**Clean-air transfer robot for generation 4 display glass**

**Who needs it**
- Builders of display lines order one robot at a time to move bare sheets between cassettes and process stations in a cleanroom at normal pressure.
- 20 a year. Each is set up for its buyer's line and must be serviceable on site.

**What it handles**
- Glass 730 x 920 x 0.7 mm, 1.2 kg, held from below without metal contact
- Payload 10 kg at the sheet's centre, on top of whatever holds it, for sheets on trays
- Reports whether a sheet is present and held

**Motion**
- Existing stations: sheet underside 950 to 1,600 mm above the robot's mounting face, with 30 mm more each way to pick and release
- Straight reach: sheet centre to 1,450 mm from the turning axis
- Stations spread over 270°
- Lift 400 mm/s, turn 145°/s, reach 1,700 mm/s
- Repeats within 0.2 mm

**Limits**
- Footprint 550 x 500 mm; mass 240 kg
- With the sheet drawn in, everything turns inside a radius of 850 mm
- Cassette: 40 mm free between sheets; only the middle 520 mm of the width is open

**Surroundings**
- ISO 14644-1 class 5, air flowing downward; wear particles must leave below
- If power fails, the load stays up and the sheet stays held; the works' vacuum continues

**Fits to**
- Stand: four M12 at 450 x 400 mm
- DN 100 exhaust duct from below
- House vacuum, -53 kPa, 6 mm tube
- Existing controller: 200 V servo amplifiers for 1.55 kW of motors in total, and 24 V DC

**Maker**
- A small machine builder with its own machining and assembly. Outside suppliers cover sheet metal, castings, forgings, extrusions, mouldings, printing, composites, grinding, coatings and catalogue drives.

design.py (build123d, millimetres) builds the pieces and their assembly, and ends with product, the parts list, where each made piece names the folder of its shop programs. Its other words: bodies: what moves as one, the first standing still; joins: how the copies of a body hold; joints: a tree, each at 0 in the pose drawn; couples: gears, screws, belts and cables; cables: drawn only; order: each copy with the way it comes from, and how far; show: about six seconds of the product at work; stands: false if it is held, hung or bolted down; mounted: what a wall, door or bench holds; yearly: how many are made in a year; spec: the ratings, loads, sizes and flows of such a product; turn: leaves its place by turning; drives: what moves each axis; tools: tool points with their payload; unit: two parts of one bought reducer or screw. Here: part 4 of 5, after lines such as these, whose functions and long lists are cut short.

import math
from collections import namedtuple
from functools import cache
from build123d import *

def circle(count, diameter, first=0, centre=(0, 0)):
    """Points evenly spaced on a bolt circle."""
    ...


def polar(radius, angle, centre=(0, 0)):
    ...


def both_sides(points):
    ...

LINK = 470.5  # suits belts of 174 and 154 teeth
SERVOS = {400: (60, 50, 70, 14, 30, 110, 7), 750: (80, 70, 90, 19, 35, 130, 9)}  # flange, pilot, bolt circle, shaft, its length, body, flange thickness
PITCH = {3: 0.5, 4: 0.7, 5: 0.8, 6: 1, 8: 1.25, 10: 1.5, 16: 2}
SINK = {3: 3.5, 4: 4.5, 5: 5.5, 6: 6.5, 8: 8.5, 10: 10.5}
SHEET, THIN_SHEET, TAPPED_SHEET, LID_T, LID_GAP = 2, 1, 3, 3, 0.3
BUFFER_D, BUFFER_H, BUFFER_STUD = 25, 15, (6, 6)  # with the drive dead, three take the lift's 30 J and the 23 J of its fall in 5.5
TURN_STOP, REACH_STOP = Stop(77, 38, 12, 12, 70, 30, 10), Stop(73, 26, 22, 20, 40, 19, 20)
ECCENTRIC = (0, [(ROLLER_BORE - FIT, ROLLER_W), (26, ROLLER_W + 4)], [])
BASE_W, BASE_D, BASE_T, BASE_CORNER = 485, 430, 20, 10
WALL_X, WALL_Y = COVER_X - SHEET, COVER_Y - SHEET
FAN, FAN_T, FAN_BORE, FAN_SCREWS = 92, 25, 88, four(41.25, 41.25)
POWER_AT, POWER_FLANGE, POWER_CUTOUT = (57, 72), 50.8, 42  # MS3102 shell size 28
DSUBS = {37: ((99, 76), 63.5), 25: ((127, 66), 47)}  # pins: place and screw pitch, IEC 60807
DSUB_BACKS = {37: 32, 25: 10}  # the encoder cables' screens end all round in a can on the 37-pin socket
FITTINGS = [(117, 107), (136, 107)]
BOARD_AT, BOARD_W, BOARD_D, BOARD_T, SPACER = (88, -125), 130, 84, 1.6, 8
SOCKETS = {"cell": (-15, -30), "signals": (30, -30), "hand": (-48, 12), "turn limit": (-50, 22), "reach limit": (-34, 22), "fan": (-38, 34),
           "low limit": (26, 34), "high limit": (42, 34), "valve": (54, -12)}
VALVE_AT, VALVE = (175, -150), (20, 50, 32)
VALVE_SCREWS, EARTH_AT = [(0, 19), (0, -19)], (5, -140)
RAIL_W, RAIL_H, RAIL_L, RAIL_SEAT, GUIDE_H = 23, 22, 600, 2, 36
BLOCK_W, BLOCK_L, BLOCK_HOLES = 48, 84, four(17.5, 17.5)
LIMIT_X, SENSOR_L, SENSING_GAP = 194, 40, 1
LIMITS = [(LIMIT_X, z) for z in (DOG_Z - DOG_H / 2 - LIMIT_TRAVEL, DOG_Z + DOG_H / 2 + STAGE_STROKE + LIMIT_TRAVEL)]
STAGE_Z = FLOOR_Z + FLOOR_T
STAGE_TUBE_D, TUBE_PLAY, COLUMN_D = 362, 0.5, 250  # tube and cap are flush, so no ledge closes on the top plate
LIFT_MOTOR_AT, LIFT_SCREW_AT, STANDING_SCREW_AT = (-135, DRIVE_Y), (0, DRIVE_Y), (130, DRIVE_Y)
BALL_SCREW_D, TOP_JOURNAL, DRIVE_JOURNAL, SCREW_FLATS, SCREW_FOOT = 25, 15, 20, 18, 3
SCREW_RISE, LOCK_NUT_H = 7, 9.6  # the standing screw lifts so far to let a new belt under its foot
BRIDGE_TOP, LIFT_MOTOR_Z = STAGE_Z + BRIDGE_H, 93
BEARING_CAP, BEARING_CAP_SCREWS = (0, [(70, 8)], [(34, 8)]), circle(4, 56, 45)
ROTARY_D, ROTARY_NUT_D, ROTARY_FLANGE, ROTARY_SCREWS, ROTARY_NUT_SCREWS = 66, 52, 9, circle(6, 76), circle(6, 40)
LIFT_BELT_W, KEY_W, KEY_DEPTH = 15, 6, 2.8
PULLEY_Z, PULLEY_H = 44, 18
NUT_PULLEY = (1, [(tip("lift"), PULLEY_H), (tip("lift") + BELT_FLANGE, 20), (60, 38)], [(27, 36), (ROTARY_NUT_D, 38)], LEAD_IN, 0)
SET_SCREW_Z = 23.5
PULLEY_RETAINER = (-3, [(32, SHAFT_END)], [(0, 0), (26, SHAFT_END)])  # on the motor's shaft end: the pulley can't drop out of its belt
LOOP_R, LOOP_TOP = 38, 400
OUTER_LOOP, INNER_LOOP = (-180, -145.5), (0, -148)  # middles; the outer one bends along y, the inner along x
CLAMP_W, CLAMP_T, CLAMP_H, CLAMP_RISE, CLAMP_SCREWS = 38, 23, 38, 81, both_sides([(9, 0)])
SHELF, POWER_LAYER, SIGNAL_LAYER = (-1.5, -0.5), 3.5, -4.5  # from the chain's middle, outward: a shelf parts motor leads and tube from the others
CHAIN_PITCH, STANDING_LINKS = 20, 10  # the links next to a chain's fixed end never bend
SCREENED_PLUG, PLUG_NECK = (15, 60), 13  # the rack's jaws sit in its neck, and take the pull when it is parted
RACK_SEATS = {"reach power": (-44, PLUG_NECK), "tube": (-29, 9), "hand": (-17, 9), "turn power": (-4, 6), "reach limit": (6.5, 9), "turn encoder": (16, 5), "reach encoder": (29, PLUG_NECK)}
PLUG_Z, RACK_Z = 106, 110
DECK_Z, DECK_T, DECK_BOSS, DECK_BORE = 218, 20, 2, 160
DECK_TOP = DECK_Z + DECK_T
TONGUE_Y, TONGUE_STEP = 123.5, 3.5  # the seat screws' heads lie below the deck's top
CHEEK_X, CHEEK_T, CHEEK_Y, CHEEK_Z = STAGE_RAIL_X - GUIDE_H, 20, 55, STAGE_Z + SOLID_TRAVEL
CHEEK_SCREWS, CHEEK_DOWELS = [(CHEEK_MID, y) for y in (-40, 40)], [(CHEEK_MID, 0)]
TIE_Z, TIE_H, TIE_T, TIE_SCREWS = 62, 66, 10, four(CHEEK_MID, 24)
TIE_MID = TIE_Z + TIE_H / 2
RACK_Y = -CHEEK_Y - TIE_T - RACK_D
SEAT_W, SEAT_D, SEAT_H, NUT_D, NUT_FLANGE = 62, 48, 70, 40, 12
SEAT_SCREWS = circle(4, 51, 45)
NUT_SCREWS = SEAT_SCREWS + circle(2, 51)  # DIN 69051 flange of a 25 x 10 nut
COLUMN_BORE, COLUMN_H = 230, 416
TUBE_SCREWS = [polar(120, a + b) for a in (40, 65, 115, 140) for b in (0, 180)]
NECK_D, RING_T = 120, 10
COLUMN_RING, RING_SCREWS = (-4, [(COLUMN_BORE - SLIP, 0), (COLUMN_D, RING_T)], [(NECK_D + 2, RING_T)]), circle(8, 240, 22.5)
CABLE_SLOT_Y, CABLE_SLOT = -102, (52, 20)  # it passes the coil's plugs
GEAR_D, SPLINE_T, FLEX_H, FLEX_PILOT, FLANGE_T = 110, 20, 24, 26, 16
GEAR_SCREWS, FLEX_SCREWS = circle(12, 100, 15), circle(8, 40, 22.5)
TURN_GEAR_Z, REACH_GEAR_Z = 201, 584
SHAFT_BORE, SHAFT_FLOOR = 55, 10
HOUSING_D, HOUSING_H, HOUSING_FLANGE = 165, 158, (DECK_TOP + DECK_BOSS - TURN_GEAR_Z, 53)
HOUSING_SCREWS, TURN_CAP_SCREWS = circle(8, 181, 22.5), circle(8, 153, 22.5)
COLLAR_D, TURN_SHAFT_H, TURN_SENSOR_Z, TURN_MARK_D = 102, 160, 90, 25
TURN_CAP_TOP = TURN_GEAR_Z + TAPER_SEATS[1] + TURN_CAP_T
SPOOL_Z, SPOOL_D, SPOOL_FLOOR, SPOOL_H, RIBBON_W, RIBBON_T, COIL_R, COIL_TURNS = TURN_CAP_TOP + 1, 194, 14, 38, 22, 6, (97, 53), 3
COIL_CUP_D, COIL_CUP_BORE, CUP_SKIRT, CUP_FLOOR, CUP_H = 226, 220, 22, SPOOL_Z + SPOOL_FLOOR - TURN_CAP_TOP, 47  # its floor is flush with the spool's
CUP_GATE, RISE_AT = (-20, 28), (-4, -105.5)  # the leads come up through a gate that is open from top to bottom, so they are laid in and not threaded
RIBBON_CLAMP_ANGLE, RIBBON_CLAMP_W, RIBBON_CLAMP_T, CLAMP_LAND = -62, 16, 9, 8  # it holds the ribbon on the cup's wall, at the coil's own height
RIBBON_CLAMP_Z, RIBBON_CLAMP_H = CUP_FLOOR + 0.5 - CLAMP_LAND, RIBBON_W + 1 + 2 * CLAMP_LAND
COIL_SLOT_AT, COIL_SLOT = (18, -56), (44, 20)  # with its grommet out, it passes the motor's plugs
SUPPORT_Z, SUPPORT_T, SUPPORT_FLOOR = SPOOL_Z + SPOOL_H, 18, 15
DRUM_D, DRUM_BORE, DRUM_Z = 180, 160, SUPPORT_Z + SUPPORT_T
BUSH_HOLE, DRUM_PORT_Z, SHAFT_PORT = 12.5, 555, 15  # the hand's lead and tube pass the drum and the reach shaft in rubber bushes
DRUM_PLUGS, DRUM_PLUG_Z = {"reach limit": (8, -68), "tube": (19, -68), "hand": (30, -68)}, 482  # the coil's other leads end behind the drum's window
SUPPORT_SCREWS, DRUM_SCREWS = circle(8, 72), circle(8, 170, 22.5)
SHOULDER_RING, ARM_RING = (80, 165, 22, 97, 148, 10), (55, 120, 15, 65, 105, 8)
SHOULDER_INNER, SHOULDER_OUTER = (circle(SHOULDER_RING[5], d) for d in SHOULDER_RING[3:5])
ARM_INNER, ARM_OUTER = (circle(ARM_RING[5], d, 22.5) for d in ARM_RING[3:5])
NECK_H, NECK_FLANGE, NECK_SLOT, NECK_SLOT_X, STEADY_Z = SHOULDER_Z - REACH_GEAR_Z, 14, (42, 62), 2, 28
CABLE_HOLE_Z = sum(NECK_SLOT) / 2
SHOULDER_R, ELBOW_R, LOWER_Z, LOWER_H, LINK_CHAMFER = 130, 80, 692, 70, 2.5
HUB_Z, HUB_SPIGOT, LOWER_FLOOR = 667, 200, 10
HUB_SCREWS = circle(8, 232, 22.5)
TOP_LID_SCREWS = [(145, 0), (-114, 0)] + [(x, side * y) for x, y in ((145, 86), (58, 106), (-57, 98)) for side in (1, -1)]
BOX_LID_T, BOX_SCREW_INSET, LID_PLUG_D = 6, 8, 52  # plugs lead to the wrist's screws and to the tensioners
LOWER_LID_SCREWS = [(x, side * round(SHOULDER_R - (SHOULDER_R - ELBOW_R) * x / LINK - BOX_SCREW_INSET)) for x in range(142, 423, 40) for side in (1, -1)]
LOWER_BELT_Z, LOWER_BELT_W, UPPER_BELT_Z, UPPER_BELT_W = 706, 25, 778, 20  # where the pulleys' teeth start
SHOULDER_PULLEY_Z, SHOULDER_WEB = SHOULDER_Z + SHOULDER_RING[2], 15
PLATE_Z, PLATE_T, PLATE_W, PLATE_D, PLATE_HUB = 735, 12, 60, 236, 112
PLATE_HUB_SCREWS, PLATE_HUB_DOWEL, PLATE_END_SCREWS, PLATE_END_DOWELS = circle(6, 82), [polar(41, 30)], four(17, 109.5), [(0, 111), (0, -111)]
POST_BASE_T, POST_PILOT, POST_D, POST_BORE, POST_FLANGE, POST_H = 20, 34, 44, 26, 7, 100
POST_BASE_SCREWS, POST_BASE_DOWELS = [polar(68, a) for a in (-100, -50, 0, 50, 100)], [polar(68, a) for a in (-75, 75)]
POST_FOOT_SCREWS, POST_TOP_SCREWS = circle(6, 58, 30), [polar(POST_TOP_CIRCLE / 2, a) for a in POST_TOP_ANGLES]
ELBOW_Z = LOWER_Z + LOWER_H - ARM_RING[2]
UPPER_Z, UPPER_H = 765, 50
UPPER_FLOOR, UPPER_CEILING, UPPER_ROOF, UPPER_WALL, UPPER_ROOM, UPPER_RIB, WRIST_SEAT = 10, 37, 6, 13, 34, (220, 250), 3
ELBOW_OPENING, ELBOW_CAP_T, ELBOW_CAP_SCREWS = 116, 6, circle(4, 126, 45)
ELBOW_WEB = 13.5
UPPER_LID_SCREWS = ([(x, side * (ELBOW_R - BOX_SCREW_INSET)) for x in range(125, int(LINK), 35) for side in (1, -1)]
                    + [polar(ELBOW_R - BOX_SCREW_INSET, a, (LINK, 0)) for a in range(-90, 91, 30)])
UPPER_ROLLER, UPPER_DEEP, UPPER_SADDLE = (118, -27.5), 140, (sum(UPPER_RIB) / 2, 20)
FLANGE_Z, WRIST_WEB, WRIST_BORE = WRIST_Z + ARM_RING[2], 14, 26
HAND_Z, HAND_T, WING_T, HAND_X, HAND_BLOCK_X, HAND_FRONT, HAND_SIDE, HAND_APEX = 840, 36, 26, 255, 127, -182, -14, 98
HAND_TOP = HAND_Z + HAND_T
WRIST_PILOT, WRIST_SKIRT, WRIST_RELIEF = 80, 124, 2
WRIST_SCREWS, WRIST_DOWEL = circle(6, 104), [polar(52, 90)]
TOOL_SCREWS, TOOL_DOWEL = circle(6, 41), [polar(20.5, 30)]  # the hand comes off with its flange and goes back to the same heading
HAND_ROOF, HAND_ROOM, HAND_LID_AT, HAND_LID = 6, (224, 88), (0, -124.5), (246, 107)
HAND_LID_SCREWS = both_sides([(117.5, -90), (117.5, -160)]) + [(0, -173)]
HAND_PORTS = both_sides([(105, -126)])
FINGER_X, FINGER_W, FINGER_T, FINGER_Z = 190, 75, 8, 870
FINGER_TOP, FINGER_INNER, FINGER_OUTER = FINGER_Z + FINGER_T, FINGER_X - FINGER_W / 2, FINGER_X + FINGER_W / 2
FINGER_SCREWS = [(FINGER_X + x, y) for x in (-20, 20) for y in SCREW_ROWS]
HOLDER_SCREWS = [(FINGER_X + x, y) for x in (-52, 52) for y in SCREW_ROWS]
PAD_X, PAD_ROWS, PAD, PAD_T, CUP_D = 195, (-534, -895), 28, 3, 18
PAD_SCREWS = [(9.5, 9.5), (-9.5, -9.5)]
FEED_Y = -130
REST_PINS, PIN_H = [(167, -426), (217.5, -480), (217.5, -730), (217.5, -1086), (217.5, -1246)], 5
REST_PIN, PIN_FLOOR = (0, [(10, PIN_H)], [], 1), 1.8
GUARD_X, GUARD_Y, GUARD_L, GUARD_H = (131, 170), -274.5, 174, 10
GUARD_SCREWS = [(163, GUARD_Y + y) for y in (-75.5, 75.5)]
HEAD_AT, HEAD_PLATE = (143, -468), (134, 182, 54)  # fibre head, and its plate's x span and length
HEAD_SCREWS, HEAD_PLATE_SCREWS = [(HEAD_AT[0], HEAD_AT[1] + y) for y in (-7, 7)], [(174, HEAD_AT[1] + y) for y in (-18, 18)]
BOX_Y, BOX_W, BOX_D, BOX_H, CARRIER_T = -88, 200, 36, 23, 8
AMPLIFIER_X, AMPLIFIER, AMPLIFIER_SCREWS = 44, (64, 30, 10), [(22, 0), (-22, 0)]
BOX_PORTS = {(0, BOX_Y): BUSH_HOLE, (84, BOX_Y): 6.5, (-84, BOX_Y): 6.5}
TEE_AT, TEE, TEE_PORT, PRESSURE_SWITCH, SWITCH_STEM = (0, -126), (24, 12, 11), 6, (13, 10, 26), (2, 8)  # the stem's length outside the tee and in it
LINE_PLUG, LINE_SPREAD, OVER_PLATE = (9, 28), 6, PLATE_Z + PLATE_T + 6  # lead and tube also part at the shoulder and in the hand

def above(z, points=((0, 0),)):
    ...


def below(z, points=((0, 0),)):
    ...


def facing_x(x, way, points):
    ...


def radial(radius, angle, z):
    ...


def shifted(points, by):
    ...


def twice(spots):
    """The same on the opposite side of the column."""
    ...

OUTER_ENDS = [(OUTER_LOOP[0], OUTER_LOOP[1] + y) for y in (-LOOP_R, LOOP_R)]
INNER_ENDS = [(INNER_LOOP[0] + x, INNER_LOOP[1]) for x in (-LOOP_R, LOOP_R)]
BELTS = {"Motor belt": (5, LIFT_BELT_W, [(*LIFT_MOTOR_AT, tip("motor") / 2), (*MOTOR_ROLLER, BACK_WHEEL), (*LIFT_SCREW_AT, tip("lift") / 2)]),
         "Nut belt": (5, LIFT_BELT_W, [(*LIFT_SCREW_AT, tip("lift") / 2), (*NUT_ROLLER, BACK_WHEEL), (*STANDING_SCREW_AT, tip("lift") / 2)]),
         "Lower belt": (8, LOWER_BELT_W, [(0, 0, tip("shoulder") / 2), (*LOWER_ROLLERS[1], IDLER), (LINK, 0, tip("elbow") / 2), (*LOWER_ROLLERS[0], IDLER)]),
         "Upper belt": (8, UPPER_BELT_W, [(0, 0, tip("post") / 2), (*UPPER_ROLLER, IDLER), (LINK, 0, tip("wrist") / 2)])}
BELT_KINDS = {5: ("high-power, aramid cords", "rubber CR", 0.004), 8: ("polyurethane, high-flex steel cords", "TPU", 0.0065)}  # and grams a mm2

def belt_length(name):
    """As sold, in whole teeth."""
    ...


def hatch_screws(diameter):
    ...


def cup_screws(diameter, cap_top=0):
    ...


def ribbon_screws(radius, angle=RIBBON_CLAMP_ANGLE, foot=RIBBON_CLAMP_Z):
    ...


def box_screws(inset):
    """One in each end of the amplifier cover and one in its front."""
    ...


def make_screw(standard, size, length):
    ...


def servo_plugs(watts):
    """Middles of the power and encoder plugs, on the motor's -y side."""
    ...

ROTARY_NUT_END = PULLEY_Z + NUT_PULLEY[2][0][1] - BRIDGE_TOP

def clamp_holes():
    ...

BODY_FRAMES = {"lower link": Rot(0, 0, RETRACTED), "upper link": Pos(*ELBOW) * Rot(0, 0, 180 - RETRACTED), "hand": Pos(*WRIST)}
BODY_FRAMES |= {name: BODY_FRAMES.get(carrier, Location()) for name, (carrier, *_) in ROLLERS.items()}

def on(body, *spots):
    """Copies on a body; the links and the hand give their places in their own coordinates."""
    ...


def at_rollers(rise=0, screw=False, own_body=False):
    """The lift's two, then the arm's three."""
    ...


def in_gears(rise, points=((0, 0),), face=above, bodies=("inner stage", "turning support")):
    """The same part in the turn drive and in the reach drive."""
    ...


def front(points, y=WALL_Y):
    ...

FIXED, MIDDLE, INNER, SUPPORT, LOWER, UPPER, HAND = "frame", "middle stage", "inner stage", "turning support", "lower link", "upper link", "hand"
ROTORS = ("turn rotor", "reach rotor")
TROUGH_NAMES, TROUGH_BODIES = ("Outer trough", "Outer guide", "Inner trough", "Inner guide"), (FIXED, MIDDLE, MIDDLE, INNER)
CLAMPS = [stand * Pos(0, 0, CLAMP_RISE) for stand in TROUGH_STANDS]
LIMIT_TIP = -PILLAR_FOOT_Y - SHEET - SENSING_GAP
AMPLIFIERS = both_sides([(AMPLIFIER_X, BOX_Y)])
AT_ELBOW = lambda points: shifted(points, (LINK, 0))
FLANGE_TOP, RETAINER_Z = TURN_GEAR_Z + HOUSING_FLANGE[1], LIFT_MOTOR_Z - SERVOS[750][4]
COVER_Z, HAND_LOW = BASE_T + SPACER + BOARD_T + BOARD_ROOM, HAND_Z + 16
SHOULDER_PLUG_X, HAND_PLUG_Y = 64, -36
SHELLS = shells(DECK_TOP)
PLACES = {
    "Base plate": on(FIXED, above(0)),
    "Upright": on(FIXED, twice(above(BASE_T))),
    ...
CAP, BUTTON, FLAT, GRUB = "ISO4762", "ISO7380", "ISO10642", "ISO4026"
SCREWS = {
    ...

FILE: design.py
    "Set screw": (GRUB, 4, 6, on("lift rotor", [Pos(*LIFT_MOTOR_AT) * radial(SERVOS[750][3] / 2 + 0.4 * KEY_W + 6, 0, PULLEY_Z + PULLEY_H + SET_SCREW_Z)[0]])),
    "Retainer screw": (CAP, 6, 12, on("lift rotor", below(RETAINER_Z + PULLEY_RETAINER[0], [LIFT_MOTOR_AT]))),
    "Bearing cap screw": (CAP, 4, 12, on(MIDDLE, above(BRIDGE_TOP + 8 - SINK[4], shifted(BEARING_CAP_SCREWS, LIFT_SCREW_AT)))),
    "Rotary screw": (CAP, 5, 20, on(MIDDLE, above(BRIDGE_TOP + ROTARY_FLANGE, shifted(ROTARY_SCREWS, STANDING_SCREW_AT)))),
    "Nut pulley screw": (CAP, 5, 40, on("rotary nut", below(PULLEY_Z + NUT_PULLEY[0] + 6, shifted(ROTARY_NUT_SCREWS, STANDING_SCREW_AT)))),
    "Eccentric screw": (CAP, 5, 35, at_rollers(ECCENTRIC[1][-1][1] - SINK[5], screw=True)),
    "Cheek screw": (CAP, 8, 30, on(INNER, above(DECK_TOP - SINK[8], both_sides(CHEEK_SCREWS)))),
    "Tie screw": (CAP, 6, 20, on(INNER, twice(front(shifted(TIE_SCREWS, (0, TIE_MID)), CHEEK_Y + TIE_T)))),
    "Seat screw": (BUTTON, 6, 30, on(INNER, above(DECK_TOP - TONGUE_STEP, shifted(SEAT_SCREWS, LIFT_SCREW_AT)))),
    "Lift nut screw": (CAP, 6, 30, on(INNER, below(DECK_Z - SEAT_H - NUT_FLANGE, shifted(NUT_SCREWS, LIFT_SCREW_AT)))),
    "Tube screw": (CAP, 5, 30, on(INNER, below(DECK_Z, TUBE_SCREWS))),
    "Column ring screw": (CAP, 4, 16, on(INNER, above(DECK_TOP + COLUMN_H + RING_T - SINK[4], RING_SCREWS))),
    "Housing screw": (CAP, 6, 25, on(INNER, above(TURN_GEAR_Z + HOUSING_FLANGE[1], HOUSING_SCREWS))),
    "Turn cap screw": (CAP, 5, 16, on(INNER, above(TURN_CAP_TOP - TURN_STOP.depth - SINK[5], TURN_CAP_SCREWS))),
    "Cup screw": (FLAT, 4, 20, on(INNER, cup_screws(COIL_CUP_D, TURN_CAP_TOP))),
    "Ribbon screw": (FLAT, 3, 10, on(INNER, ribbon_screws(COIL_CUP_D / 2, foot=TURN_CAP_TOP + RIBBON_CLAMP_Z))),
    "Hatch screw": (FLAT, 3, 8, on(INNER, [shell * spot for shell in SHELLS for spot in hatch_screws(COLUMN_D)])),
    "Gear screw": (CAP, 5, 45, in_gears(-SPLINE_T - FLANGE_T, GEAR_SCREWS, below)),
    "Servo screw": (CAP, 5, 16, in_gears(-SPLINE_T - FLANGE_T - SERVOS[400][6], circle(4, SERVOS[400][2], 45), below)),
    "Wave generator screw": (CAP, 5, 12, in_gears(-3, bodies=ROTORS)),
    "Flexspline screw": (CAP, 8, 20, in_gears(FLEX_H + SHAFT_FLOOR, FLEX_SCREWS, bodies=(SUPPORT, LOWER))),
    "Support screw": (CAP, 8, 55, on(SUPPORT, above(SUPPORT_Z + SUPPORT_FLOOR - SINK[8], SUPPORT_SCREWS))),
    "Drum screw": (CAP, 5, 25, on(SUPPORT, below(SUPPORT_Z + SINK[5], DRUM_SCREWS), above(REACH_GEAR_Z + NECK_FLANGE, DRUM_SCREWS))),
    "Shoulder pulley screw": (CAP, 5, 50, on(SUPPORT, above(SHOULDER_PULLEY_Z + SHOULDER_WEB, SHOULDER_INNER))),
    "Shoulder ring screw": (CAP, 5, 30, on(LOWER, above(SHOULDER_PULLEY_Z - SINK[5], SHOULDER_OUTER))),
    "Hub screw": (CAP, 6, 30, on(LOWER, below(HUB_Z + SINK[6], HUB_SCREWS))),
    "Fixing plate screw": (CAP, 6, 16, on(LOWER, above(PLATE_Z + PLATE_T - SINK[6], PLATE_HUB_SCREWS + PLATE_END_SCREWS))),
    "Elbow ring screw": (CAP, 5, 20, on(LOWER, above(ELBOW_Z + ARM_RING[2] - SINK[5], AT_ELBOW(ARM_OUTER)))),
    "Wrist ring screw": (CAP, 5, 16, on(UPPER, above(FLANGE_Z - SINK[5], AT_ELBOW(ARM_OUTER)))),
    "Post base screw": (CAP, 5, 25, on(LOWER, below(LOWER_Z - POST_BASE_T + SINK[5], AT_ELBOW(POST_BASE_SCREWS)))),
    "Post foot screw": (CAP, 5, 16, on(LOWER, above(LOWER_Z + POST_FLANGE, AT_ELBOW(POST_FOOT_SCREWS)))),

    "Post pulley screw": (CAP, 4, 20, on(LOWER, above(UPPER_BELT_Z + UPPER_BELT_W + 1 + SHEET, AT_ELBOW(POST_TOP_SCREWS)))),
    "Elbow pulley screw": (CAP, 5, 20, on(UPPER, below(ELBOW_Z - ELBOW_WEB, ARM_INNER))),
    "Elbow screw": (CAP, 5, 14, on(UPPER, above(UPPER_Z + UPPER_FLOOR - SINK[5], ARM_INNER))),
    "Shoulder lid screw": (FLAT, 3, 8, on(LOWER, above(LOWER_Z + LOWER_H, TOP_LID_SCREWS))),
    "Lower lid screw": (FLAT, 4, 16, on(LOWER, below(LOWER_Z, LOWER_LID_SCREWS))),
    "Upper lid screw": (FLAT, 4, 16, on(UPPER, below(UPPER_Z, UPPER_LID_SCREWS))),
    "Elbow cap screw": (FLAT, 3, 12, on(UPPER, above(UPPER_Z + UPPER_H + ELBOW_CAP_T, ELBOW_CAP_SCREWS))),
    "Wrist screw": (CAP, 5, 30, on(HAND, below(UPPER_BELT_Z + WRIST_WEB, ARM_INNER))),
    "Tool screw": (CAP, 6, 50, on(HAND, below(UPPER_BELT_Z + WRIST_WEB, TOOL_SCREWS))),
    "Hand screw": (CAP, 6, 16, on(HAND, below(FLANGE_Z + WRIST_RELIEF + SINK[6], WRIST_SCREWS))),
    "Hand lid screw": (FLAT, 3, 8, on(HAND, below(HAND_Z, HAND_LID_SCREWS))),
    "Holder screw": (CAP, 8, 20, on(HAND, above(FINGER_Z, both_sides(HOLDER_SCREWS)))),
    "Finger screw": (CAP, 8, 16, on(HAND, above(FINGER_TOP, both_sides(FINGER_SCREWS)))),
    "Pad screw": (FLAT, 3, 6, on(HAND, above(FINGER_TOP + PAD_T, both_sides([p for y in PAD_ROWS for p in shifted(PAD_SCREWS, (PAD_X, y))])))),
    "Rest pin screw": (BUTTON, 3, 6, on(HAND, above(FINGER_TOP + PIN_FLOOR, both_sides(REST_PINS)))),
    "Guard screw": (CAP, 4, 8, on(HAND, above(FINGER_TOP + THIN_SHEET, both_sides(GUARD_SCREWS)))),
    "Head plate screw": (BUTTON, 3, 6, on(HAND, below(FINGER_Z - TAPPED_SHEET, both_sides(HEAD_PLATE_SCREWS)))),
    "Head screw": (BUTTON, 3, 10, on(HAND, above(FINGER_Z + 7, both_sides(HEAD_SCREWS)))),
    "Amplifier screw": (CAP, 3, 25, on(HAND, above(HAND_TOP + CARRIER_T + AMPLIFIER[2], [p for at in AMPLIFIERS for p in shifted(AMPLIFIER_SCREWS, at)]))),
    "Box screw": (BUTTON, 3, 6, on(HAND, [Pos(0, BOX_Y, HAND_TOP) * spot for spot in box_screws(0)])),
}
# These are class 12.9 (10.9 with countersunk or button heads), the rest A2-70. Every screw in a drive, a guide or the arm is set with medium thread locker.
HIGH_TENSILE = [f"{name} screw" for name in ("Foot", "Rail", "Pillar block", "Cheek block", "Rotary", "Nut pulley", "Gear", "Wave generator", "Flexspline", "Support", "Shoulder pulley",
                                             "Shoulder ring", "Fixing plate", "Elbow ring", "Wrist ring", "Elbow", "Wrist", "Elbow pulley", "Tool", "Post pulley",
                                             "Eccentric", "Seat", "Lower lid", "Upper lid")] + ["Standing screw bolt"]
PLACES |= {name: row[3] for name, row in SCREWS.items()}


def placed(name, piece=None):
    piece = make_screw(*SCREWS[name][:3]) if piece is None else piece
    return [place * piece for _, place in PLACES[name]]


def copies(name, first=1, last=None):
    return [f"{name}-{k}" for k in range(first, (last or len(PLACES[name])) + 1)]


# ================================================================ cables and tubes

def cable(diameter, finish, *corners):
    """Through corners (body, x, y, z), each rounded to three diameters, or to the radius that follows it."""
    points = [(BODY_FRAMES.get(c[0], Location()) * Pos(*c[1:4])).position for c in corners]
    through = [(corners[0][0], points[0], points[1] - points[0])]
    for corner, before, p, after in zip(corners[1:], points, points[1:], points[2:]):
        a, b = (p - before).normalized(), (after - p).normalized()
        back = (corner[4] if len(corner) > 4 else 3 * diameter + 0.5) * math.tan(math.radians(a.get_angle(b)) / 2)
        if back > 1 and (p - a * back - through[-1][1]).dot(a) > 1:
            through.append((corner[0], p - a * back, a))
        through.append((corner[0], p + b * back, b))
    if (points[-1] - through[-1][1]).dot(points[-1] - points[-2]) > 0:
        through.append((corners[-1][0], points[-1], points[-1] - points[-2]))
    return {"d": diameter, "finish": finish, "through": [[body, [round(v, 2) for v in p], [round(v, 3) for v in way.normalized()]] for body, p, way in through]}


def from_socket(name, height):
    x, y = shifted([SOCKETS[name]], BOARD_AT)[0]
    return [(FIXED, x, y, BASE_T + SPACER + BOARD_T), (FIXED, x, y, height)]


def outer_loop(across, layer, x=-25, z=None):
    """From x and z along the front wall, up the first chain, over, and down through its moving end; the leads bend one inside the other."""
    chain, (near, far), low, bend = OUTER_LOOP[0] - across, [end[1] for end in OUTER_ENDS], 46 - across, 34 + across
    return [(FIXED, x, near - layer, z or low), (FIXED, -70, near - layer, low), (FIXED, chain, near - layer, low, bend), (FIXED, chain, near - layer, LOOP_TOP + layer, LOOP_R + layer),
            (FIXED, chain, far + layer, LOOP_TOP + layer, LOOP_R + layer), (MIDDLE, chain, far + layer, 140), (MIDDLE, chain, far + layer, 66 - across, bend),
            (MIDDLE, OUTER_LOOP[0] + 42, far + layer, 66 - across)]


HARNESS_Z = 87  # where the inner stage's leads turn under their chain, 22 over the board's cover


def inner_loop(across, layer):
    y, (near, far), low = INNER_LOOP[1] + across, [end[0] for end in INNER_ENDS], 66 - across + layer
    return [(MIDDLE, -80, y, low), (MIDDLE, near - layer, y, low), (MIDDLE, near - layer, y, LOOP_TOP + layer, LOOP_R + layer),
            (MIDDLE, far + layer, y, LOOP_TOP + layer, LOOP_R + layer), (INNER, far + layer, y, 150), (INNER, far + layer, y, HARNESS_Z)]


def both_loops(across, layer, *entry):
    return outer_loop(across, layer, *entry) + inner_loop(across, layer)


def to_rack(lead, top=PLUG_Z):
    return [(INNER, RACK_SEATS[lead][0], RACK_Y, z) for z in (HARNESS_Z, top)]


def chain_bands():
    """Beyond its standing links a chain rolls, and only its two side bands are drawn"""
    runs = []
    for fixed, moving, (carrier, rider), (dx, dy) in zip(CLAMPS[::2], CLAMPS[1::2], (TROUGH_BODIES[:2], TROUGH_BODIES[2:]), ((1, 0), (0, 1))):
        for side in (CLAMP_W / 2 - 2, 2 - CLAMP_W / 2):
            start, end = ((place.position.X + side * dx, place.position.Y + side * dy) for place in (fixed, moving))
            runs.append(cable(4, "black plastic", (carrier, *start, fixed.position.Z + CLAMP_H / 2 + STANDING_LINKS * CHAIN_PITCH), (carrier, *start, LOOP_TOP, LOOP_R),
                              (carrier, *end, LOOP_TOP, LOOP_R), (rider, *end, moving.position.Z + CLAMP_H / 2)))
    return runs


def coil(lead, place):
    """The lead so far from the ribbon's lower edge: from its plug in the rack through deck, gate and clamp, inward round the spool, and up through the support base.
    The coil closes on the hub at 3.8 turns and opens against the cup at 2.3; the turn asks 0.53 each way from 3, with a stop block squeezed."""
    (seat_x, seat_d), x, z, count = RACK_SEATS[lead], RIBBON_W / 2 - place, SPOOL_Z + SPOOL_FLOOR + 1 + place, 8 * COIL_TURNS - 1
    top = PLUG_Z + (SCREENED_PLUG if seat_d == PLUG_NECK else LINE_PLUG)[1]
    rise = [(INNER, seat_x, RACK_Y, top), (INNER, seat_x, RACK_Y, top + 12), *[(INNER, RISE_AT[0] + x, RISE_AT[1], up) for up in (DECK_Z - 10, z)]]
    clamp = [(INNER, *polar((COIL_CUP_BORE - RIBBON_T) / 2 / math.cos(math.radians(5)), RIBBON_CLAMP_ANGLE + a), z, 24) for a in (-5, 5)]
    radii = [COIL_R[0] + (COIL_R[1] - COIL_R[0]) * k / (count - 1) for k in range(count)]
    spiral = [(INNER if k < count / 2 else SUPPORT, *polar(r / math.cos(math.radians(22.5)), 45 * k - 22.5), z, 0.95 * r if 0 < k < count - 1 else 36) for k, r in enumerate(radii)]
    ends = [(SUPPORT, *DRUM_PLUGS[lead], up) for up in (DRUM_PLUG_Z - 8, DRUM_PLUG_Z)] if lead in DRUM_PLUGS else []
    return rise + clamp + spiral + [(SUPPORT, COIL_SLOT_AT[0] + x, COIL_SLOT_AT[1], up) for up in (z, DRUM_Z + 16)] + ends


def from_drum(lead):
    return [(SUPPORT, *DRUM_PLUGS[lead], DRUM_PLUG_Z + LINE_PLUG[1] + z) for z in (0, 14)]


def to_shoulder(side):
    """From its plug through the drum's wall and the reach shaft to the plug or the union under the shoulder lid; it swings free up to the shaft's bush."""
    slot, spread = REACH_GEAR_Z + CABLE_HOLE_Z, math.copysign(LINE_SPREAD, side)
    return [(SUPPORT, 53 + side, -42 - side, 530), (SUPPORT, 62, side, 530), (SUPPORT, 62, side, DRUM_PORT_Z), (SUPPORT, 104, side, DRUM_PORT_Z), (SUPPORT, 104, side, 596),
            (SUPPORT, 95 + side, side, slot), (LOWER, 42, side, slot, 0), (LOWER, 0, side, slot), (LOWER, 0, side, OVER_PLATE), (LOWER, 24, side, OVER_PLATE),
            (LOWER, 52, spread, OVER_PLATE), (LOWER, SHOULDER_PLUG_X, spread, OVER_PLATE)]


def through_arm(side):
    """From there through the elbow post and the wrist pulley."""
    under, arch, spread = LOWER_Z - 12, UPPER_Z + UPPER_H - 3, math.copysign(LINE_SPREAD, side)
    lower_lid, upper_lid = LOWER_Z + BOX_LID_T + 3.5, UPPER_Z + BOX_LID_T + 3.5
    return [(LOWER, SHOULDER_PLUG_X + LINE_PLUG[1], spread, OVER_PLATE), (LOWER, 112, spread, OVER_PLATE), (LOWER, 140, side, 722), (LOWER, LINK - 120, side, 722),
            (LOWER, LINK - 90, side, lower_lid), (LOWER, LINK - 62, side, lower_lid), (LOWER, LINK - 42, side, under), (LOWER, LINK, side, under),
            (LOWER, LINK, side, 740), (UPPER, 0, side, arch), (UPPER, 34, side + 4, arch), (UPPER, 56, side + 10, 790),
            *[(UPPER, x, UPPER_SADDLE[1] + side, 790) for x in (UPPER_ROLLER[0] - 20, UPPER_SADDLE[0] + 25)], (UPPER, LINK - 130, side, 790),
            (UPPER, LINK - 95, side, upper_lid), (UPPER, LINK, side, upper_lid), (UPPER, LINK, side, 800), (HAND, side, 0, HAND_LOW), (HAND, spread, -26, HAND_LOW)]


def plug(watts, kind, at, z):
    x, y, height = servo_plugs(watts)[kind]
    return (at[0] - x, at[1] + y, z - height) if watts == 750 else (x, y, z + height)


def to_lift_motor(kind, lane):
    x, y, z = plug(750, kind, LIFT_MOTOR_AT, LIFT_MOTOR_Z)
    low, outer = STAGE_Z + 3.5, 8 * kind
    return [(MIDDLE, lane, -100 - outer, low + 6), (MIDDLE, lane, -74, low), (MIDDLE, lane, 72 + outer, low), (MIDDLE, x, 72 + outer, low + 10), (MIDDLE, x, 70 + outer, z), (MIDDLE, x, y - 8, z)]


def cables():
    power, encoder, signal, tube = "orange rubber", "black rubber", "grey rubber", "black plastic"
    motor_face = -SPLINE_T - FLANGE_T
    turn_plugs, reach_plugs = ([plug(400, kind, (0, 0), z + motor_face) for kind in (0, 1)] for z in (TURN_GEAR_Z, REACH_GEAR_Z))
    inlet = lambda dx, dz, depth=37: [(FIXED, x, y - WALL_Y, POWER_AT[1] + dz) for x, y in ((POWER_AT[0] + dx, 18), (POWER_AT[0] + dx, depth), (10, depth))]
    behind = lambda at, depth: [(FIXED, at[0], depth - WALL_Y, at[1])]
    from_can = lambda depth: [(FIXED, x, depth - WALL_Y, z) for x, z in ((DSUBS[37][0][0], 47), (DSUBS[37][0][0], 31), (30, 31))]
    port = lambda at, y, height: [(FIXED, at[0], at[1] + y, height), (FIXED, at[0], at[1] + y, BASE_T + VALVE[2] + 6)]
    sensor_end, tee, turn_sensor = SENSING_GAP + SENSOR_L, HAND_TOP - HAND_ROOF - TEE_PORT, TURN_GEAR_Z + TURN_SENSOR_Z
    hand_plug, switch_end = (HAND, LINE_SPREAD, HAND_PLUG_Y - LINE_PLUG[1], HAND_LOW), TEE_AT[1] - TEE[1] / 2 - SWITCH_STEM[0] - PRESSURE_SWITCH[2]
    runs = [cable(7, power, *inlet(0, 5, 40), *outer_loop(-6.5, POWER_LAYER, -25, 74), *to_lift_motor(0, -76)),
            cable(5, encoder, *from_can(14.5), *outer_loop(10.5, SIGNAL_LAYER, -25, 31), *to_lift_motor(1, -64)),
            cable(6, power, *inlet(-8, -3), *both_loops(1, POWER_LAYER, -25, 66), *to_rack("turn power", turn_plugs[0][2]), (INNER, turn_plugs[0][0], turn_plugs[0][1] - 8, turn_plugs[0][2])),
            cable(5, encoder, *from_can(20.5), *both_loops(5, SIGNAL_LAYER, -15, 36.5), *to_rack("turn encoder", 138), (INNER, 16, -48, 138),
                  (INNER, 16, -48, 104), (INNER, turn_plugs[1][0], turn_plugs[1][1] - 3, 94), (INNER, turn_plugs[1][0], turn_plugs[1][1] - 3, turn_plugs[1][2] + 9)),
            cable(6, power, *inlet(8, -9.5), *both_loops(8, POWER_LAYER, -25, 58), *to_rack("reach power")),
            cable(6, power, *coil("reach power", 19), (SUPPORT, reach_plugs[0][0], -68, 484), (SUPPORT, reach_plugs[0][0], -68, reach_plugs[0][2]),
                  (SUPPORT, reach_plugs[0][0], reach_plugs[0][1] - 8, reach_plugs[0][2])),
            cable(5, encoder, *from_can(26.5), *both_loops(-0.5, SIGNAL_LAYER, -5, 42), *to_rack("reach encoder")),
            cable(5, encoder, *coil("reach encoder", 2.5), (SUPPORT, 40, -47, 476), (SUPPORT, 40, -47, 500),
                  (SUPPORT, reach_plugs[1][0], reach_plugs[1][1] - 3, 500), (SUPPORT, reach_plugs[1][0], reach_plugs[1][1] - 3, reach_plugs[1][2] + 9)),
            cable(4, signal, *from_socket("hand", 56), *both_loops(-12.5, SIGNAL_LAYER, -4, 56), *to_rack("hand")),
            cable(4, signal, *coil("hand", 10)),
            cable(4, signal, *from_drum("hand"), *to_shoulder(3)),
            cable(4, signal, *through_arm(3), (HAND, LINE_SPREAD, HAND_PLUG_Y, HAND_LOW)),
            cable(4, signal, hand_plug, (HAND, LINE_SPREAD, BOX_Y + 18, HAND_LOW), (HAND, -3, BOX_Y, HAND_LOW),
                  (HAND, -3, BOX_Y, HAND_TOP + CARRIER_T + 6), (HAND, AMPLIFIER_X - AMPLIFIER[0] / 2, BOX_Y, HAND_TOP + CARRIER_T + 6)),
            cable(3, signal, hand_plug, (HAND, LINE_SPREAD, BOX_Y + 12, HAND_LOW), (HAND, 28, TEE_AT[1] + 16, HAND_LOW - 2), (HAND, 28, TEE_AT[1] - 12, HAND_LOW - 2),
                  (HAND, 28, switch_end + 4, tee), (HAND, PRESSURE_SWITCH[0] / 2, switch_end + 4, tee)),
            cable(4, tube, *port(VALVE_AT, 7, 92)[::-1], (FIXED, 150, -143, 92), (FIXED, 110, -174, 92), (FIXED, 10, -174, 92), *both_loops(-12.5, POWER_LAYER, -25, 82), *to_rack("tube")),
            cable(4, tube, *coil("tube", 14)),
            cable(4, tube, *from_drum("tube"), *to_shoulder(-3)),
            cable(4, tube, *through_arm(-3), (HAND, -10, TEE_AT[1] + 44, HAND_LOW), (HAND, 0, TEE_AT[1] + 18, tee), (HAND, 0, TEE_AT[1] + 6, tee)),
            cable(3, signal, *from_socket("turn limit", 52), *both_loops(-8.5, SIGNAL_LAYER, -4, 52), *[(INNER, -19, CABLE_SLOT_Y, z) for z in (HARNESS_Z, FLANGE_TOP + 8)],
                  *[(INNER, *polar(107, a), z) for a, z in ((-125, FLANGE_TOP + 14), (-152, FLANGE_TOP + 24), (180, turn_sensor))], (INNER, -COLLAR_D / 2 - sensor_end, 0, turn_sensor)),
            cable(3, signal, *from_socket("reach limit", 48.5), *both_loops(-5, SIGNAL_LAYER, 2, 48.5), *to_rack("reach limit")),
            cable(3, signal, *coil("reach limit", 6.5)),
            cable(3, signal, *from_drum("reach limit"), *[(SUPPORT, *polar(104, a), z) for a, z in ((-90, 530), (-95, 570), (-120, 610), (-150, 630))],
                  (SUPPORT, -102, 0, REACH_GEAR_Z + CABLE_HOLE_Z), (SUPPORT, -34 - sensor_end, 0, REACH_GEAR_Z + CABLE_HOLE_Z)),
            cable(4, signal, (HAND, AMPLIFIER[0] / 2 - AMPLIFIER_X, BOX_Y + 10, HAND_TOP + CARRIER_T + 5), (HAND, AMPLIFIER_X - AMPLIFIER[0] / 2, BOX_Y + 10, HAND_TOP + CARRIER_T + 5)),
            cable(3, signal, *behind((DSUBS[37][0][0], 56), DSUB_BACKS[37]), *behind((DSUBS[37][0][0], 56), 48), *from_socket("cell", 56)[::-1]),
            cable(6, signal, *behind(DSUBS[25][0], DSUB_BACKS[25]), *behind(DSUBS[25][0], 30), *from_socket("signals", DSUBS[25][0][1])[::-1]),
            cable(3.5, "green and yellow rubber", *inlet(13, 8)[:1], *[(FIXED, POWER_AT[0] + 13, -178, z) for z in (POWER_AT[1] + 8, BASE_T + 2.25)], (FIXED, EARTH_AT[0], -178, BASE_T + 2.25), (FIXED, EARTH_AT[0], EARTH_AT[1] - 18, BASE_T + 2.25))]
    runs += [cable(1.5, colour, *[(FIXED, x, y + pin, z) for _, x, y, z in from_socket("valve", 56)], *[(FIXED, VALVE_AT[0] - 14, VALVE_AT[1] + pin, z) for z in (56, BASE_T + 27)])
             for colour, pin in (("red rubber", -1), ("black rubber", 1))]
    runs += [cable(1.5, colour, *[(FIXED, x + pin, y, z) for _, x, y, z in from_socket("fan", 52)], (FIXED, 20 + pin, -73, 52), (FIXED, 20 + pin, -73, BASE_T + 1),
                   (FIXED, 20 + pin, -FAN / 2, BASE_T + 1))
             for colour, pin in (("red rubber", -1), ("black rubber", 1))]
    runs += [cable(6, tube, *behind(at, 16), *behind(at, 40), *port(VALVE_AT, -7, at[1])) for at in FITTINGS[1:]]
    runs += [cable(6, tube, *behind(FITTINGS[0], 16), *behind(FITTINGS[0], 38), (FIXED, 146, -174, 80), (FIXED, VALVE_AT[0], -198, 80), (FIXED, VALVE_AT[0], -198, 42),
                   (FIXED, VALVE_AT[0], VALVE_AT[1] - VALVE[1] / 2 + 12, 42))]
    runs += [cable(3, signal, *from_socket(name, 56), (FIXED, 136, y, 56), (FIXED, 160, y, 56), (FIXED, LIMIT_X, y, 56), (FIXED, LIMIT_X, y, z), (FIXED, LIMIT_X, LIMIT_TIP - SENSOR_L, z))
             for name, y, (_, z) in zip(("low limit", "high limit"), (-112, -119), LIMITS)]
    for side in (1, -1):
        (x, y), box_port = HAND_PORTS[0], max(BOX_PORTS)[0]
        mirrored = lambda *corners: [(HAND, side * c[0], *c[1:]) for c in corners]
        runs += [cable(4, tube, *mirrored((12, TEE_AT[1], tee), (50, TEE_AT[1], tee), (x, y - 1.5, HAND_LOW - 2), (x, y - 1.5, HAND_TOP + 21), (FINGER_INNER - 8.5, FEED_Y, HAND_TOP + 21),
                                          (FINGER_INNER - 8.5, FEED_Y, FINGER_Z + FINGER_T / 2 + 10))),
                 cable(2, tube, *mirrored((AMPLIFIER_X + AMPLIFIER[0] / 2, BOX_Y, HAND_TOP + 14), (box_port, BOX_Y, HAND_TOP + 14), (box_port, BOX_Y, tee - 3), (x - 1, y + 2.5, tee - 3),
                                          (x - 1, y + 2.5, HAND_TOP + 7), (122, -150, HAND_TOP + 3), (128, -178, HAND_TOP + 2), (137, HAND_FRONT + 1, FINGER_Z + 4),
                                          (HEAD_AT[0], GUARD_Y, FINGER_Z + 4), (HEAD_AT[0], HEAD_AT[1] + 16, FINGER_Z + 4)))]
    return runs + chain_bands()


# ================================================================ the product's tables

ALUMINIUM, ALUMINIUM_SHEET, STAINLESS, STEEL = "aluminium 6061-T6", "aluminium 5052-H32", "stainless steel 304", "steel C45"
MADE = {
    (ALUMINIUM, "aluminium"): ["Base plate", "Top plate", "Upright", "Seam post", "Stop post", "Screw foot", "Stage floor", "Stage pillar", "Stage cap", "Drive bridge", "Bearing cap",
                               "Cheek", "Carriage tie", "Deck", "Nut seat", "Column tube", "Column ring", "Motor flange",
                               "Tube shoe", "Screw pulley", "Nut pulley", "Motor pulley", "Coil spool", "Coil cup", "Ribbon clamp", "Upper lid",
                               "Support base", "Support drum", "Shoulder housing", "Shoulder pulley", "Shoulder hub", "Lower link", "Post base", "Post pulley",
                               "Elbow pulley", "Upper link", "Elbow cap", "Wrist pulley", "Wrist flange", "Hand base", "Finger holder", "Amplifier carrier"],
    (ALUMINIUM_SHEET, "aluminium"): ["Seal ring", "Shoulder lid", "Lower lid", "Board cover", "Hand lid", "Pad frame", "Channel strip", "Nameplate", "Hatch shell"],
    (STAINLESS, "stainless steel"): ["Corner cover", "Connector cover", "Connector panel", *TROUGH_NAMES, "Limit dog", "Stage tube", "Clamp ring", "Finger shim", "Head plate", "Amplifier cover"],
    (STAINLESS, "#5a5c5c stainless steel"): ["Fibre guard"],
    ("stainless steel 303", "stainless steel"): ["Eccentric", "Pulley spacer", "Pulley retainer"],
    (STEEL, "nickel"): ["Turn housing", "Turn cap", "Stop slider", "Turn shaft", "Reach shaft", "Elbow post"],
    (STEEL, "steel"): ["Preload shim"],
    ("aluminium 7075-T6", "aluminium"): ["Fixing plate"],
    ("aluminium 7075-T6", "#3c3c3c anodised aluminium"): ["Right finger", "Left finger"],
    ("acetal (POM)", "white plastic"): ["Rest pin", "Plug rack"],
    ("TPU", "black rubber"): ["Stop block", "Reach stop block"],
    ("FR4", "green plastic"): ["Junction board"],
}


def threads(spots, size, depth, male=False, pitch=None):
    return [{"male": male, "d": size, "pitch": pitch or PITCH[size], "from": list(s.position), "to": list((s * Pos(0, 0, -depth)).position)} for s in spots]


def unit(name, finish="steel", material="steel", **parts):
    """The pieces of one bought thing, each with its grams, or its grams and threads."""
    return {part.replace("_", " "): {"bought": name, "finish": finish, "material": material, **dict(zip(("grams", "threads"), more if isinstance(more, tuple) else (more,)))}
            for part, more in parts.items()}


BOUGHT = [
    unit("AC servo motor 750 W 200 V 4.1 A, 2.39 N m, 3000 rpm, with 24 V holding brake of 3.2 N m and absolute encoder", "black paint", Lift_motor=2700,
         Lift_rotor=(420, threads(above(SERVOS[750][4]), 6, 12))),
    unit("AC servo motor 400 W 200 V 2.5 A, 1.27 N m, 3000 rpm, with shaft seal and absolute encoder", "black paint", Servo_motor=1100,
         Servo_rotor=(220, threads(above(SERVOS[400][4]), 5, 12))),
    unit("strain wave gear set, size 32, 100:1, 137 N m", Circular_spline=480, Wave_generator=260, Flexspline=(190, threads(above(FLEX_H, FLEX_SCREWS), 8, 13))),
    unit("ball screw 25 x 10, left hand, with flanged nut", Lift_screw=(2100, threads(above(14), DRIVE_JOURNAL, 14, True, 1)), Lift_nut=600),
    unit("ball screw 25 x 10, right hand, with rotary nut and its bearings", Standing_screw=(2150, threads(below(0), 8, 20)), Rotary_housing=450,
         Rotary_nut=(950, threads(below(ROTARY_NUT_END, ROTARY_NUT_SCREWS), 5, 13))),
    unit("linear guide size 25, rail 600 with two blocks", Rail=1930, Guide_block=(520, threads(facing_x(-GUIDE_H, -1, BLOCK_HOLES), 6, 9))),
    unit("angular contact ball bearing pair 7004 DB, 20 x 42 x 24", Thrust_inner_ring=55, Thrust_outer_ring=80),
    unit("ball bearing 6902-2RS, 15 x 28 x 7", Top_inner_ring=6, Top_outer_ring=11),
    unit("tapered roller bearing 32018, 90 x 140 x 32", Taper_cone=1200, Taper_cup=550),
    unit("ball bearing 6813-2RS, 65 x 85 x 10", Steady_inner_ring=55, Steady_outer_ring=75),
    unit("crossed roller bearing 80 x 165 x 22 with mounting holes", Shoulder_inner_ring=1050, Shoulder_outer_ring=1550),
    unit("crossed roller bearing RU85, 55 x 120 x 15, inner ring tapped", Arm_inner_ring=(380, threads(above(ARM_RING[2], ARM_INNER), 5, ARM_RING[2])), Arm_outer_ring=620),
    unit("flat belt idler 35 x 29 on two sealed ball bearings, bore 20", Roller_inner_ring=35, Roller=95),
    unit("toothed belt idler HTD 8M, 24 teeth, 29 wide, on two sealed ball bearings, bore 20", Arm_roller_inner_ring=35, Arm_roller=170),
    unit("radial shaft seal 90 x 110 x 8", "black rubber", "rubber FKM", Shaft_seal=45),
    unit("self-locking slotted nut GUK M20 x 1", Lock_nut=(27, threads(above(LOCK_NUT_H), DRIVE_JOURNAL, LOCK_NUT_H, pitch=1))),
    unit("parallel key DIN 6885 A 6 x 6 x 32", Pulley_key=9),
    unit("urethane buffer 25 x 15, 90 Shore A, with M6 stud", "black rubber", "rubber", Buffer=(14, threads(above(0), *BUFFER_STUD, True))),
    unit("rubber buffer 16 x 9.5, 60 Shore A, with M5 stud", "black rubber", "rubber", Cushion=(5, threads(above(0), 5, 7, True))),
    unit("hardened dowel ISO 8734 12 m6 x 22", Turn_stop_pin=19),
    unit("hardened dowel ISO 8734 20 m6 x 40", Reach_stop_pin=98),
    unit("blanking plug M16", "white plastic", "PA6", Eye_plug=(3, threads(above(0), 16, 10, True))),
    unit("inductive proximity switch M8 x 1, flush, range 2 mm, normally closed, 24 V 10 mA", "stainless steel", Proximity_switch=(20, threads(above(SENSOR_L), 8, SENSOR_L, True, 1))),
    unit("inductive proximity switch M8 x 1, flush, range 2 mm, normally open, 24 V 10 mA", "stainless steel", Shaft_switch=(20, threads(above(SENSOR_L), 8, SENSOR_L, True, 1))),
    unit("fan 92 x 25, 24 V 10 W, 3 m3/min, with finger guard", "black plastic", "PBT-GF30", Fan=140),
    unit("round connector MS3102 size 28, 14 pins, 500 V 22 A", "#3a4a1e paint", "aluminium", Power_connector=75),
    unit("D-sub socket, 37 pins, with screening can and crimp ferrules for three cables", "grey paint", Encoder_connector=45),
    unit("D-sub socket, 25 pins", "grey paint", Signal_connector=13),
    unit("D-sub jack post, M3 x 5 outside and 4-40 inside", "nickel", "brass", Jack_post=(1, threads(above(0), 3, 5, True))),
    unit("bulkhead push-in fitting for 6 mm tube", "#303030 plastic", "brass", Bulkhead_fitting=(14, threads(above(0), 10, 16, True, 1))),
    unit("push-in elbow M5 for 4 mm tube", "black plastic", "brass", Elbow_fitting=(3, threads(above(0), 5, 4, True))),
    unit("push-in tee for 4 mm tube, with a gauge port and an adhesive foot", "black plastic", "PBT-GF30", Vacuum_tee=4),
    unit("3/2 vacuum solenoid valve 24 V 1 W, open without power", "grey plastic", "aluminium", Vacuum_valve=70),
    unit("vacuum pressure switch with 4 mm plug-in stem, 24 V 30 mA, 0 to -101 kPa", "grey plastic", "PBT-GF30", Pressure_switch=6),
    unit("flat vacuum cup 18 with support boss", "#303030 rubber", "rubber FKM", Vacuum_cup=1),
    unit("fibre sensor amplifier 24 V 30 mA", "black plastic", "PC", Fibre_amplifier=22),
    unit("flat reflective fibre head", "#4a4a4a plastic", "PC", Fibre_head=4),
    unit("energy chain 30 x 15, R38, pitch 20, with opening cross bars, a shelf and its fixed end bracket", "black plastic", "PA6-GF30", Energy_chain=(220, threads(clamp_holes(), 4, 4))),
    unit("moving end bracket for energy chain 30 x 15, with strain relief", "black plastic", "PA6-GF30", Cable_clamp=(20, threads(clamp_holes(), 4, 4))),
    unit("split grommet for a 44 x 20 slot, gripping a flat cable 22 x 6", "black rubber", "rubber EPDM", Coil_grommet=7),
    unit("cable bush 15 x 8", "black rubber", "rubber EPDM", Shaft_bush=1),
    unit("push-in blanking plug 52", "grey rubber", "rubber EPDM", Lid_plug=7),
    unit("push-in blanking plug 26", "grey rubber", "rubber EPDM", Idler_plug=2),
    unit("keyed in-line plug and socket, 5 pins, 30 V 2 A", "black plastic", "PA6", Line_plug=4),
    unit("keyed in-line plug and socket, 3 pins, 30 V 2 A", "black plastic", "PA6", Limit_plug=4),
    unit("keyed in-line plug and socket in a metal shell that carries the screen through, 4 pins, power coding, 250 V 10 A", "nickel", "brass", Screened_plug=35),
    unit("keyed in-line plug and socket in a metal shell that carries the screen through, 6 pins, signal coding, 30 V 2 A", "nickel", "brass", Encoder_plug=35),
    unit("push-in union for 4 mm tube", "black plastic", "PBT-GF30", Tube_union=3),
    unit("screw-on cable saddle 15 x 17.5 with snap lid", "black plastic", "PA6", Cable_saddle=3),
    unit("ring terminal M4 for 2.5 mm2", "tin", "copper", Earth_lug=1.5),
    unit("toothed lock washer DIN 6798 A 4.3", "zinc steel", Toothed_washer=0.1),
    unit("cable bush 12.5 x 14", "black rubber", "rubber EPDM", Cable_bush=1),
    unit("cable bush 6.5 x 14", "black rubber", "rubber EPDM", Fibre_bush=0.4),
    unit("spacer 6 x 3.2 x 8", "brass", "brass", Board_spacer=1.4),
    unit("spacer 6 x 3.2 x 30", "brass", "brass", Cover_spacer=5),
    *[unit(f"timing belt HTD {belt_length(name)}-{pitch}M-{width}, {kind}", "black rubber", material, **{name: round(grams * width * belt_length(name))})
      for name, (pitch, width, _) in BELTS.items() for kind, material, grams in [BELT_KINDS[pitch]]],
    {"Glass": {"bought": "display glass 730 x 920 x 0.7", "finish": "clear", "material": "glass", "grams": 1180, "prop": True}},
    {name: {"bought": bought} for name, bought in (("Frame dowel", "ISO2338 8x20"), ("Stage dowel", "ISO2338 8x20"),
                                                   ("Arm dowel", "ISO2338 6x12"), ("Switch nut", "ISO4035 M8x1"), ("Bulkhead nut", "ISO4035 M10x1"))},
    {name: {"bought": f"{standard} M{size}x{length}", "finish": "blackened steel" if name in HIGH_TENSILE else "stainless steel"} for name, (standard, size, length, _) in SCREWS.items()},
]

UP, DOWN, FRONT, BACK, LEFT, RIGHT = [0, 0, 1], [0, 0, -1], [0, -1, 0], [0, 1, 0], [-1, 0, 0], [1, 0, 0]


def put(names, way=UP, travel=700):
    return {"put": [names] if isinstance(names, str) else names, "from": way, "travel": travel}


def drive_in(name, first=1, last=None):
    """Screws and nuts come along their own axes."""
    ways = {}
    for copy in copies(name, first, last):
        place = PLACES[name][int(copy.rpartition("-")[2]) - 1][1]
        ways.setdefault(tuple(round(v, 4) + 0 for v in place.z_axis.direction), []).append(copy)
    return [put(names, list(way)) for way, names in ways.items()]


def group(name, way, *steps, travel=700):
    """Built on the bench, then put in as one."""
    return [{"group": name, "steps": flat(steps)}, put("@" + name, way, travel)]


def flat(steps):
    return [step for some in steps for step in (some if isinstance(some, list) else [some])]

def lift_side(k, way):
    """Upright, rail, pillar, rail and cheek of one side, stacked and screwed from the inside."""
    inward = (LEFT, RIGHT)[k]
    guide = lambda n: [put(f"Rail-{n + 1}", inward), *drive_in("Rail screw", 10 * n + 1, 10 * n + 10), put(f"Guide block-{2 * n + 2}", DOWN), put(f"Guide block-{2 * n + 1}", DOWN)]
    pillar = put("Stage pillar-2", inward) if k else group("pillar", inward, put("Stage pillar-1"), put(copies("Stage dowel", 1, 2), DOWN), put("Limit dog-1", FRONT), drive_in("Dog screw"))
    upright = [put(f"Upright-{k + 1}")] + ([] if k else [put(copies("Frame dowel", 1, 2), DOWN)])
    return group(f"lift side {k + 1}", way, upright, guide(k), pillar, drive_in("Pillar block screw", 8 * k + 1, 8 * k + 8),
                 guide(k + 2), put(f"Cheek-{k + 1}", inward), drive_in("Cheek block screw", 8 * k + 1, 8 * k + 8), put(f"Stage dowel-{k + 5}"))


def gear_and_motor(k):
    return [put(f"Circular spline-{k}", DOWN),
            *group(f"servo {k}", DOWN, put(f"Motor flange-{k}"), put([f"Servo motor-{k}", f"Servo rotor-{k}"], DOWN), drive_in("Servo screw", 4 * k - 3, 4 * k), put(f"Wave generator-{k}"),
                   drive_in("Wave generator screw", k, k)),
            *drive_in("Gear screw", 12 * k - 11, 12 * k)]


ROLLER_COPIES = copies("Roller") + copies("Arm roller")


def tensioner(k, way):
    return [*group(f"tensioner {k}", way, put([(copies("Roller inner ring") + copies("Arm roller inner ring"))[k - 1], ROLLER_COPIES[k - 1]]), put(f"Eccentric-{k}", way)), *drive_in("Eccentric screw", k, k)]


def switch(k):
    """The lift's two, then the turn's and the reach's."""
    return drive_in(*(("Proximity switch", k, k) if k < 3 else ("Shaft switch", k - 2, k - 2))) + drive_in("Switch nut", k, k)


def loop_end(k, way=UP):
    end = ("Energy chain-1", "Cable clamp-1", "Energy chain-2", "Cable clamp-2")[k - 1]
    return [put(f"{TROUGH_NAMES[k - 1]}-1", way), *drive_in("Bracket screw", 2 * k - 1, 2 * k), put(end, (BACK, FRONT, RIGHT, LEFT)[k - 1], 30), *drive_in("Clamp screw", 2 * k - 1, 2 * k)]


def saddle(k, way):
    return [put(f"Cable saddle-{k}", way), *drive_in("Saddle screw", k, k)]


def belt(name):
    """An endless belt is flexed over its pulleys while its roller is off"""
    return {"put": [f"{name}-1"], "in_place": "threaded"}
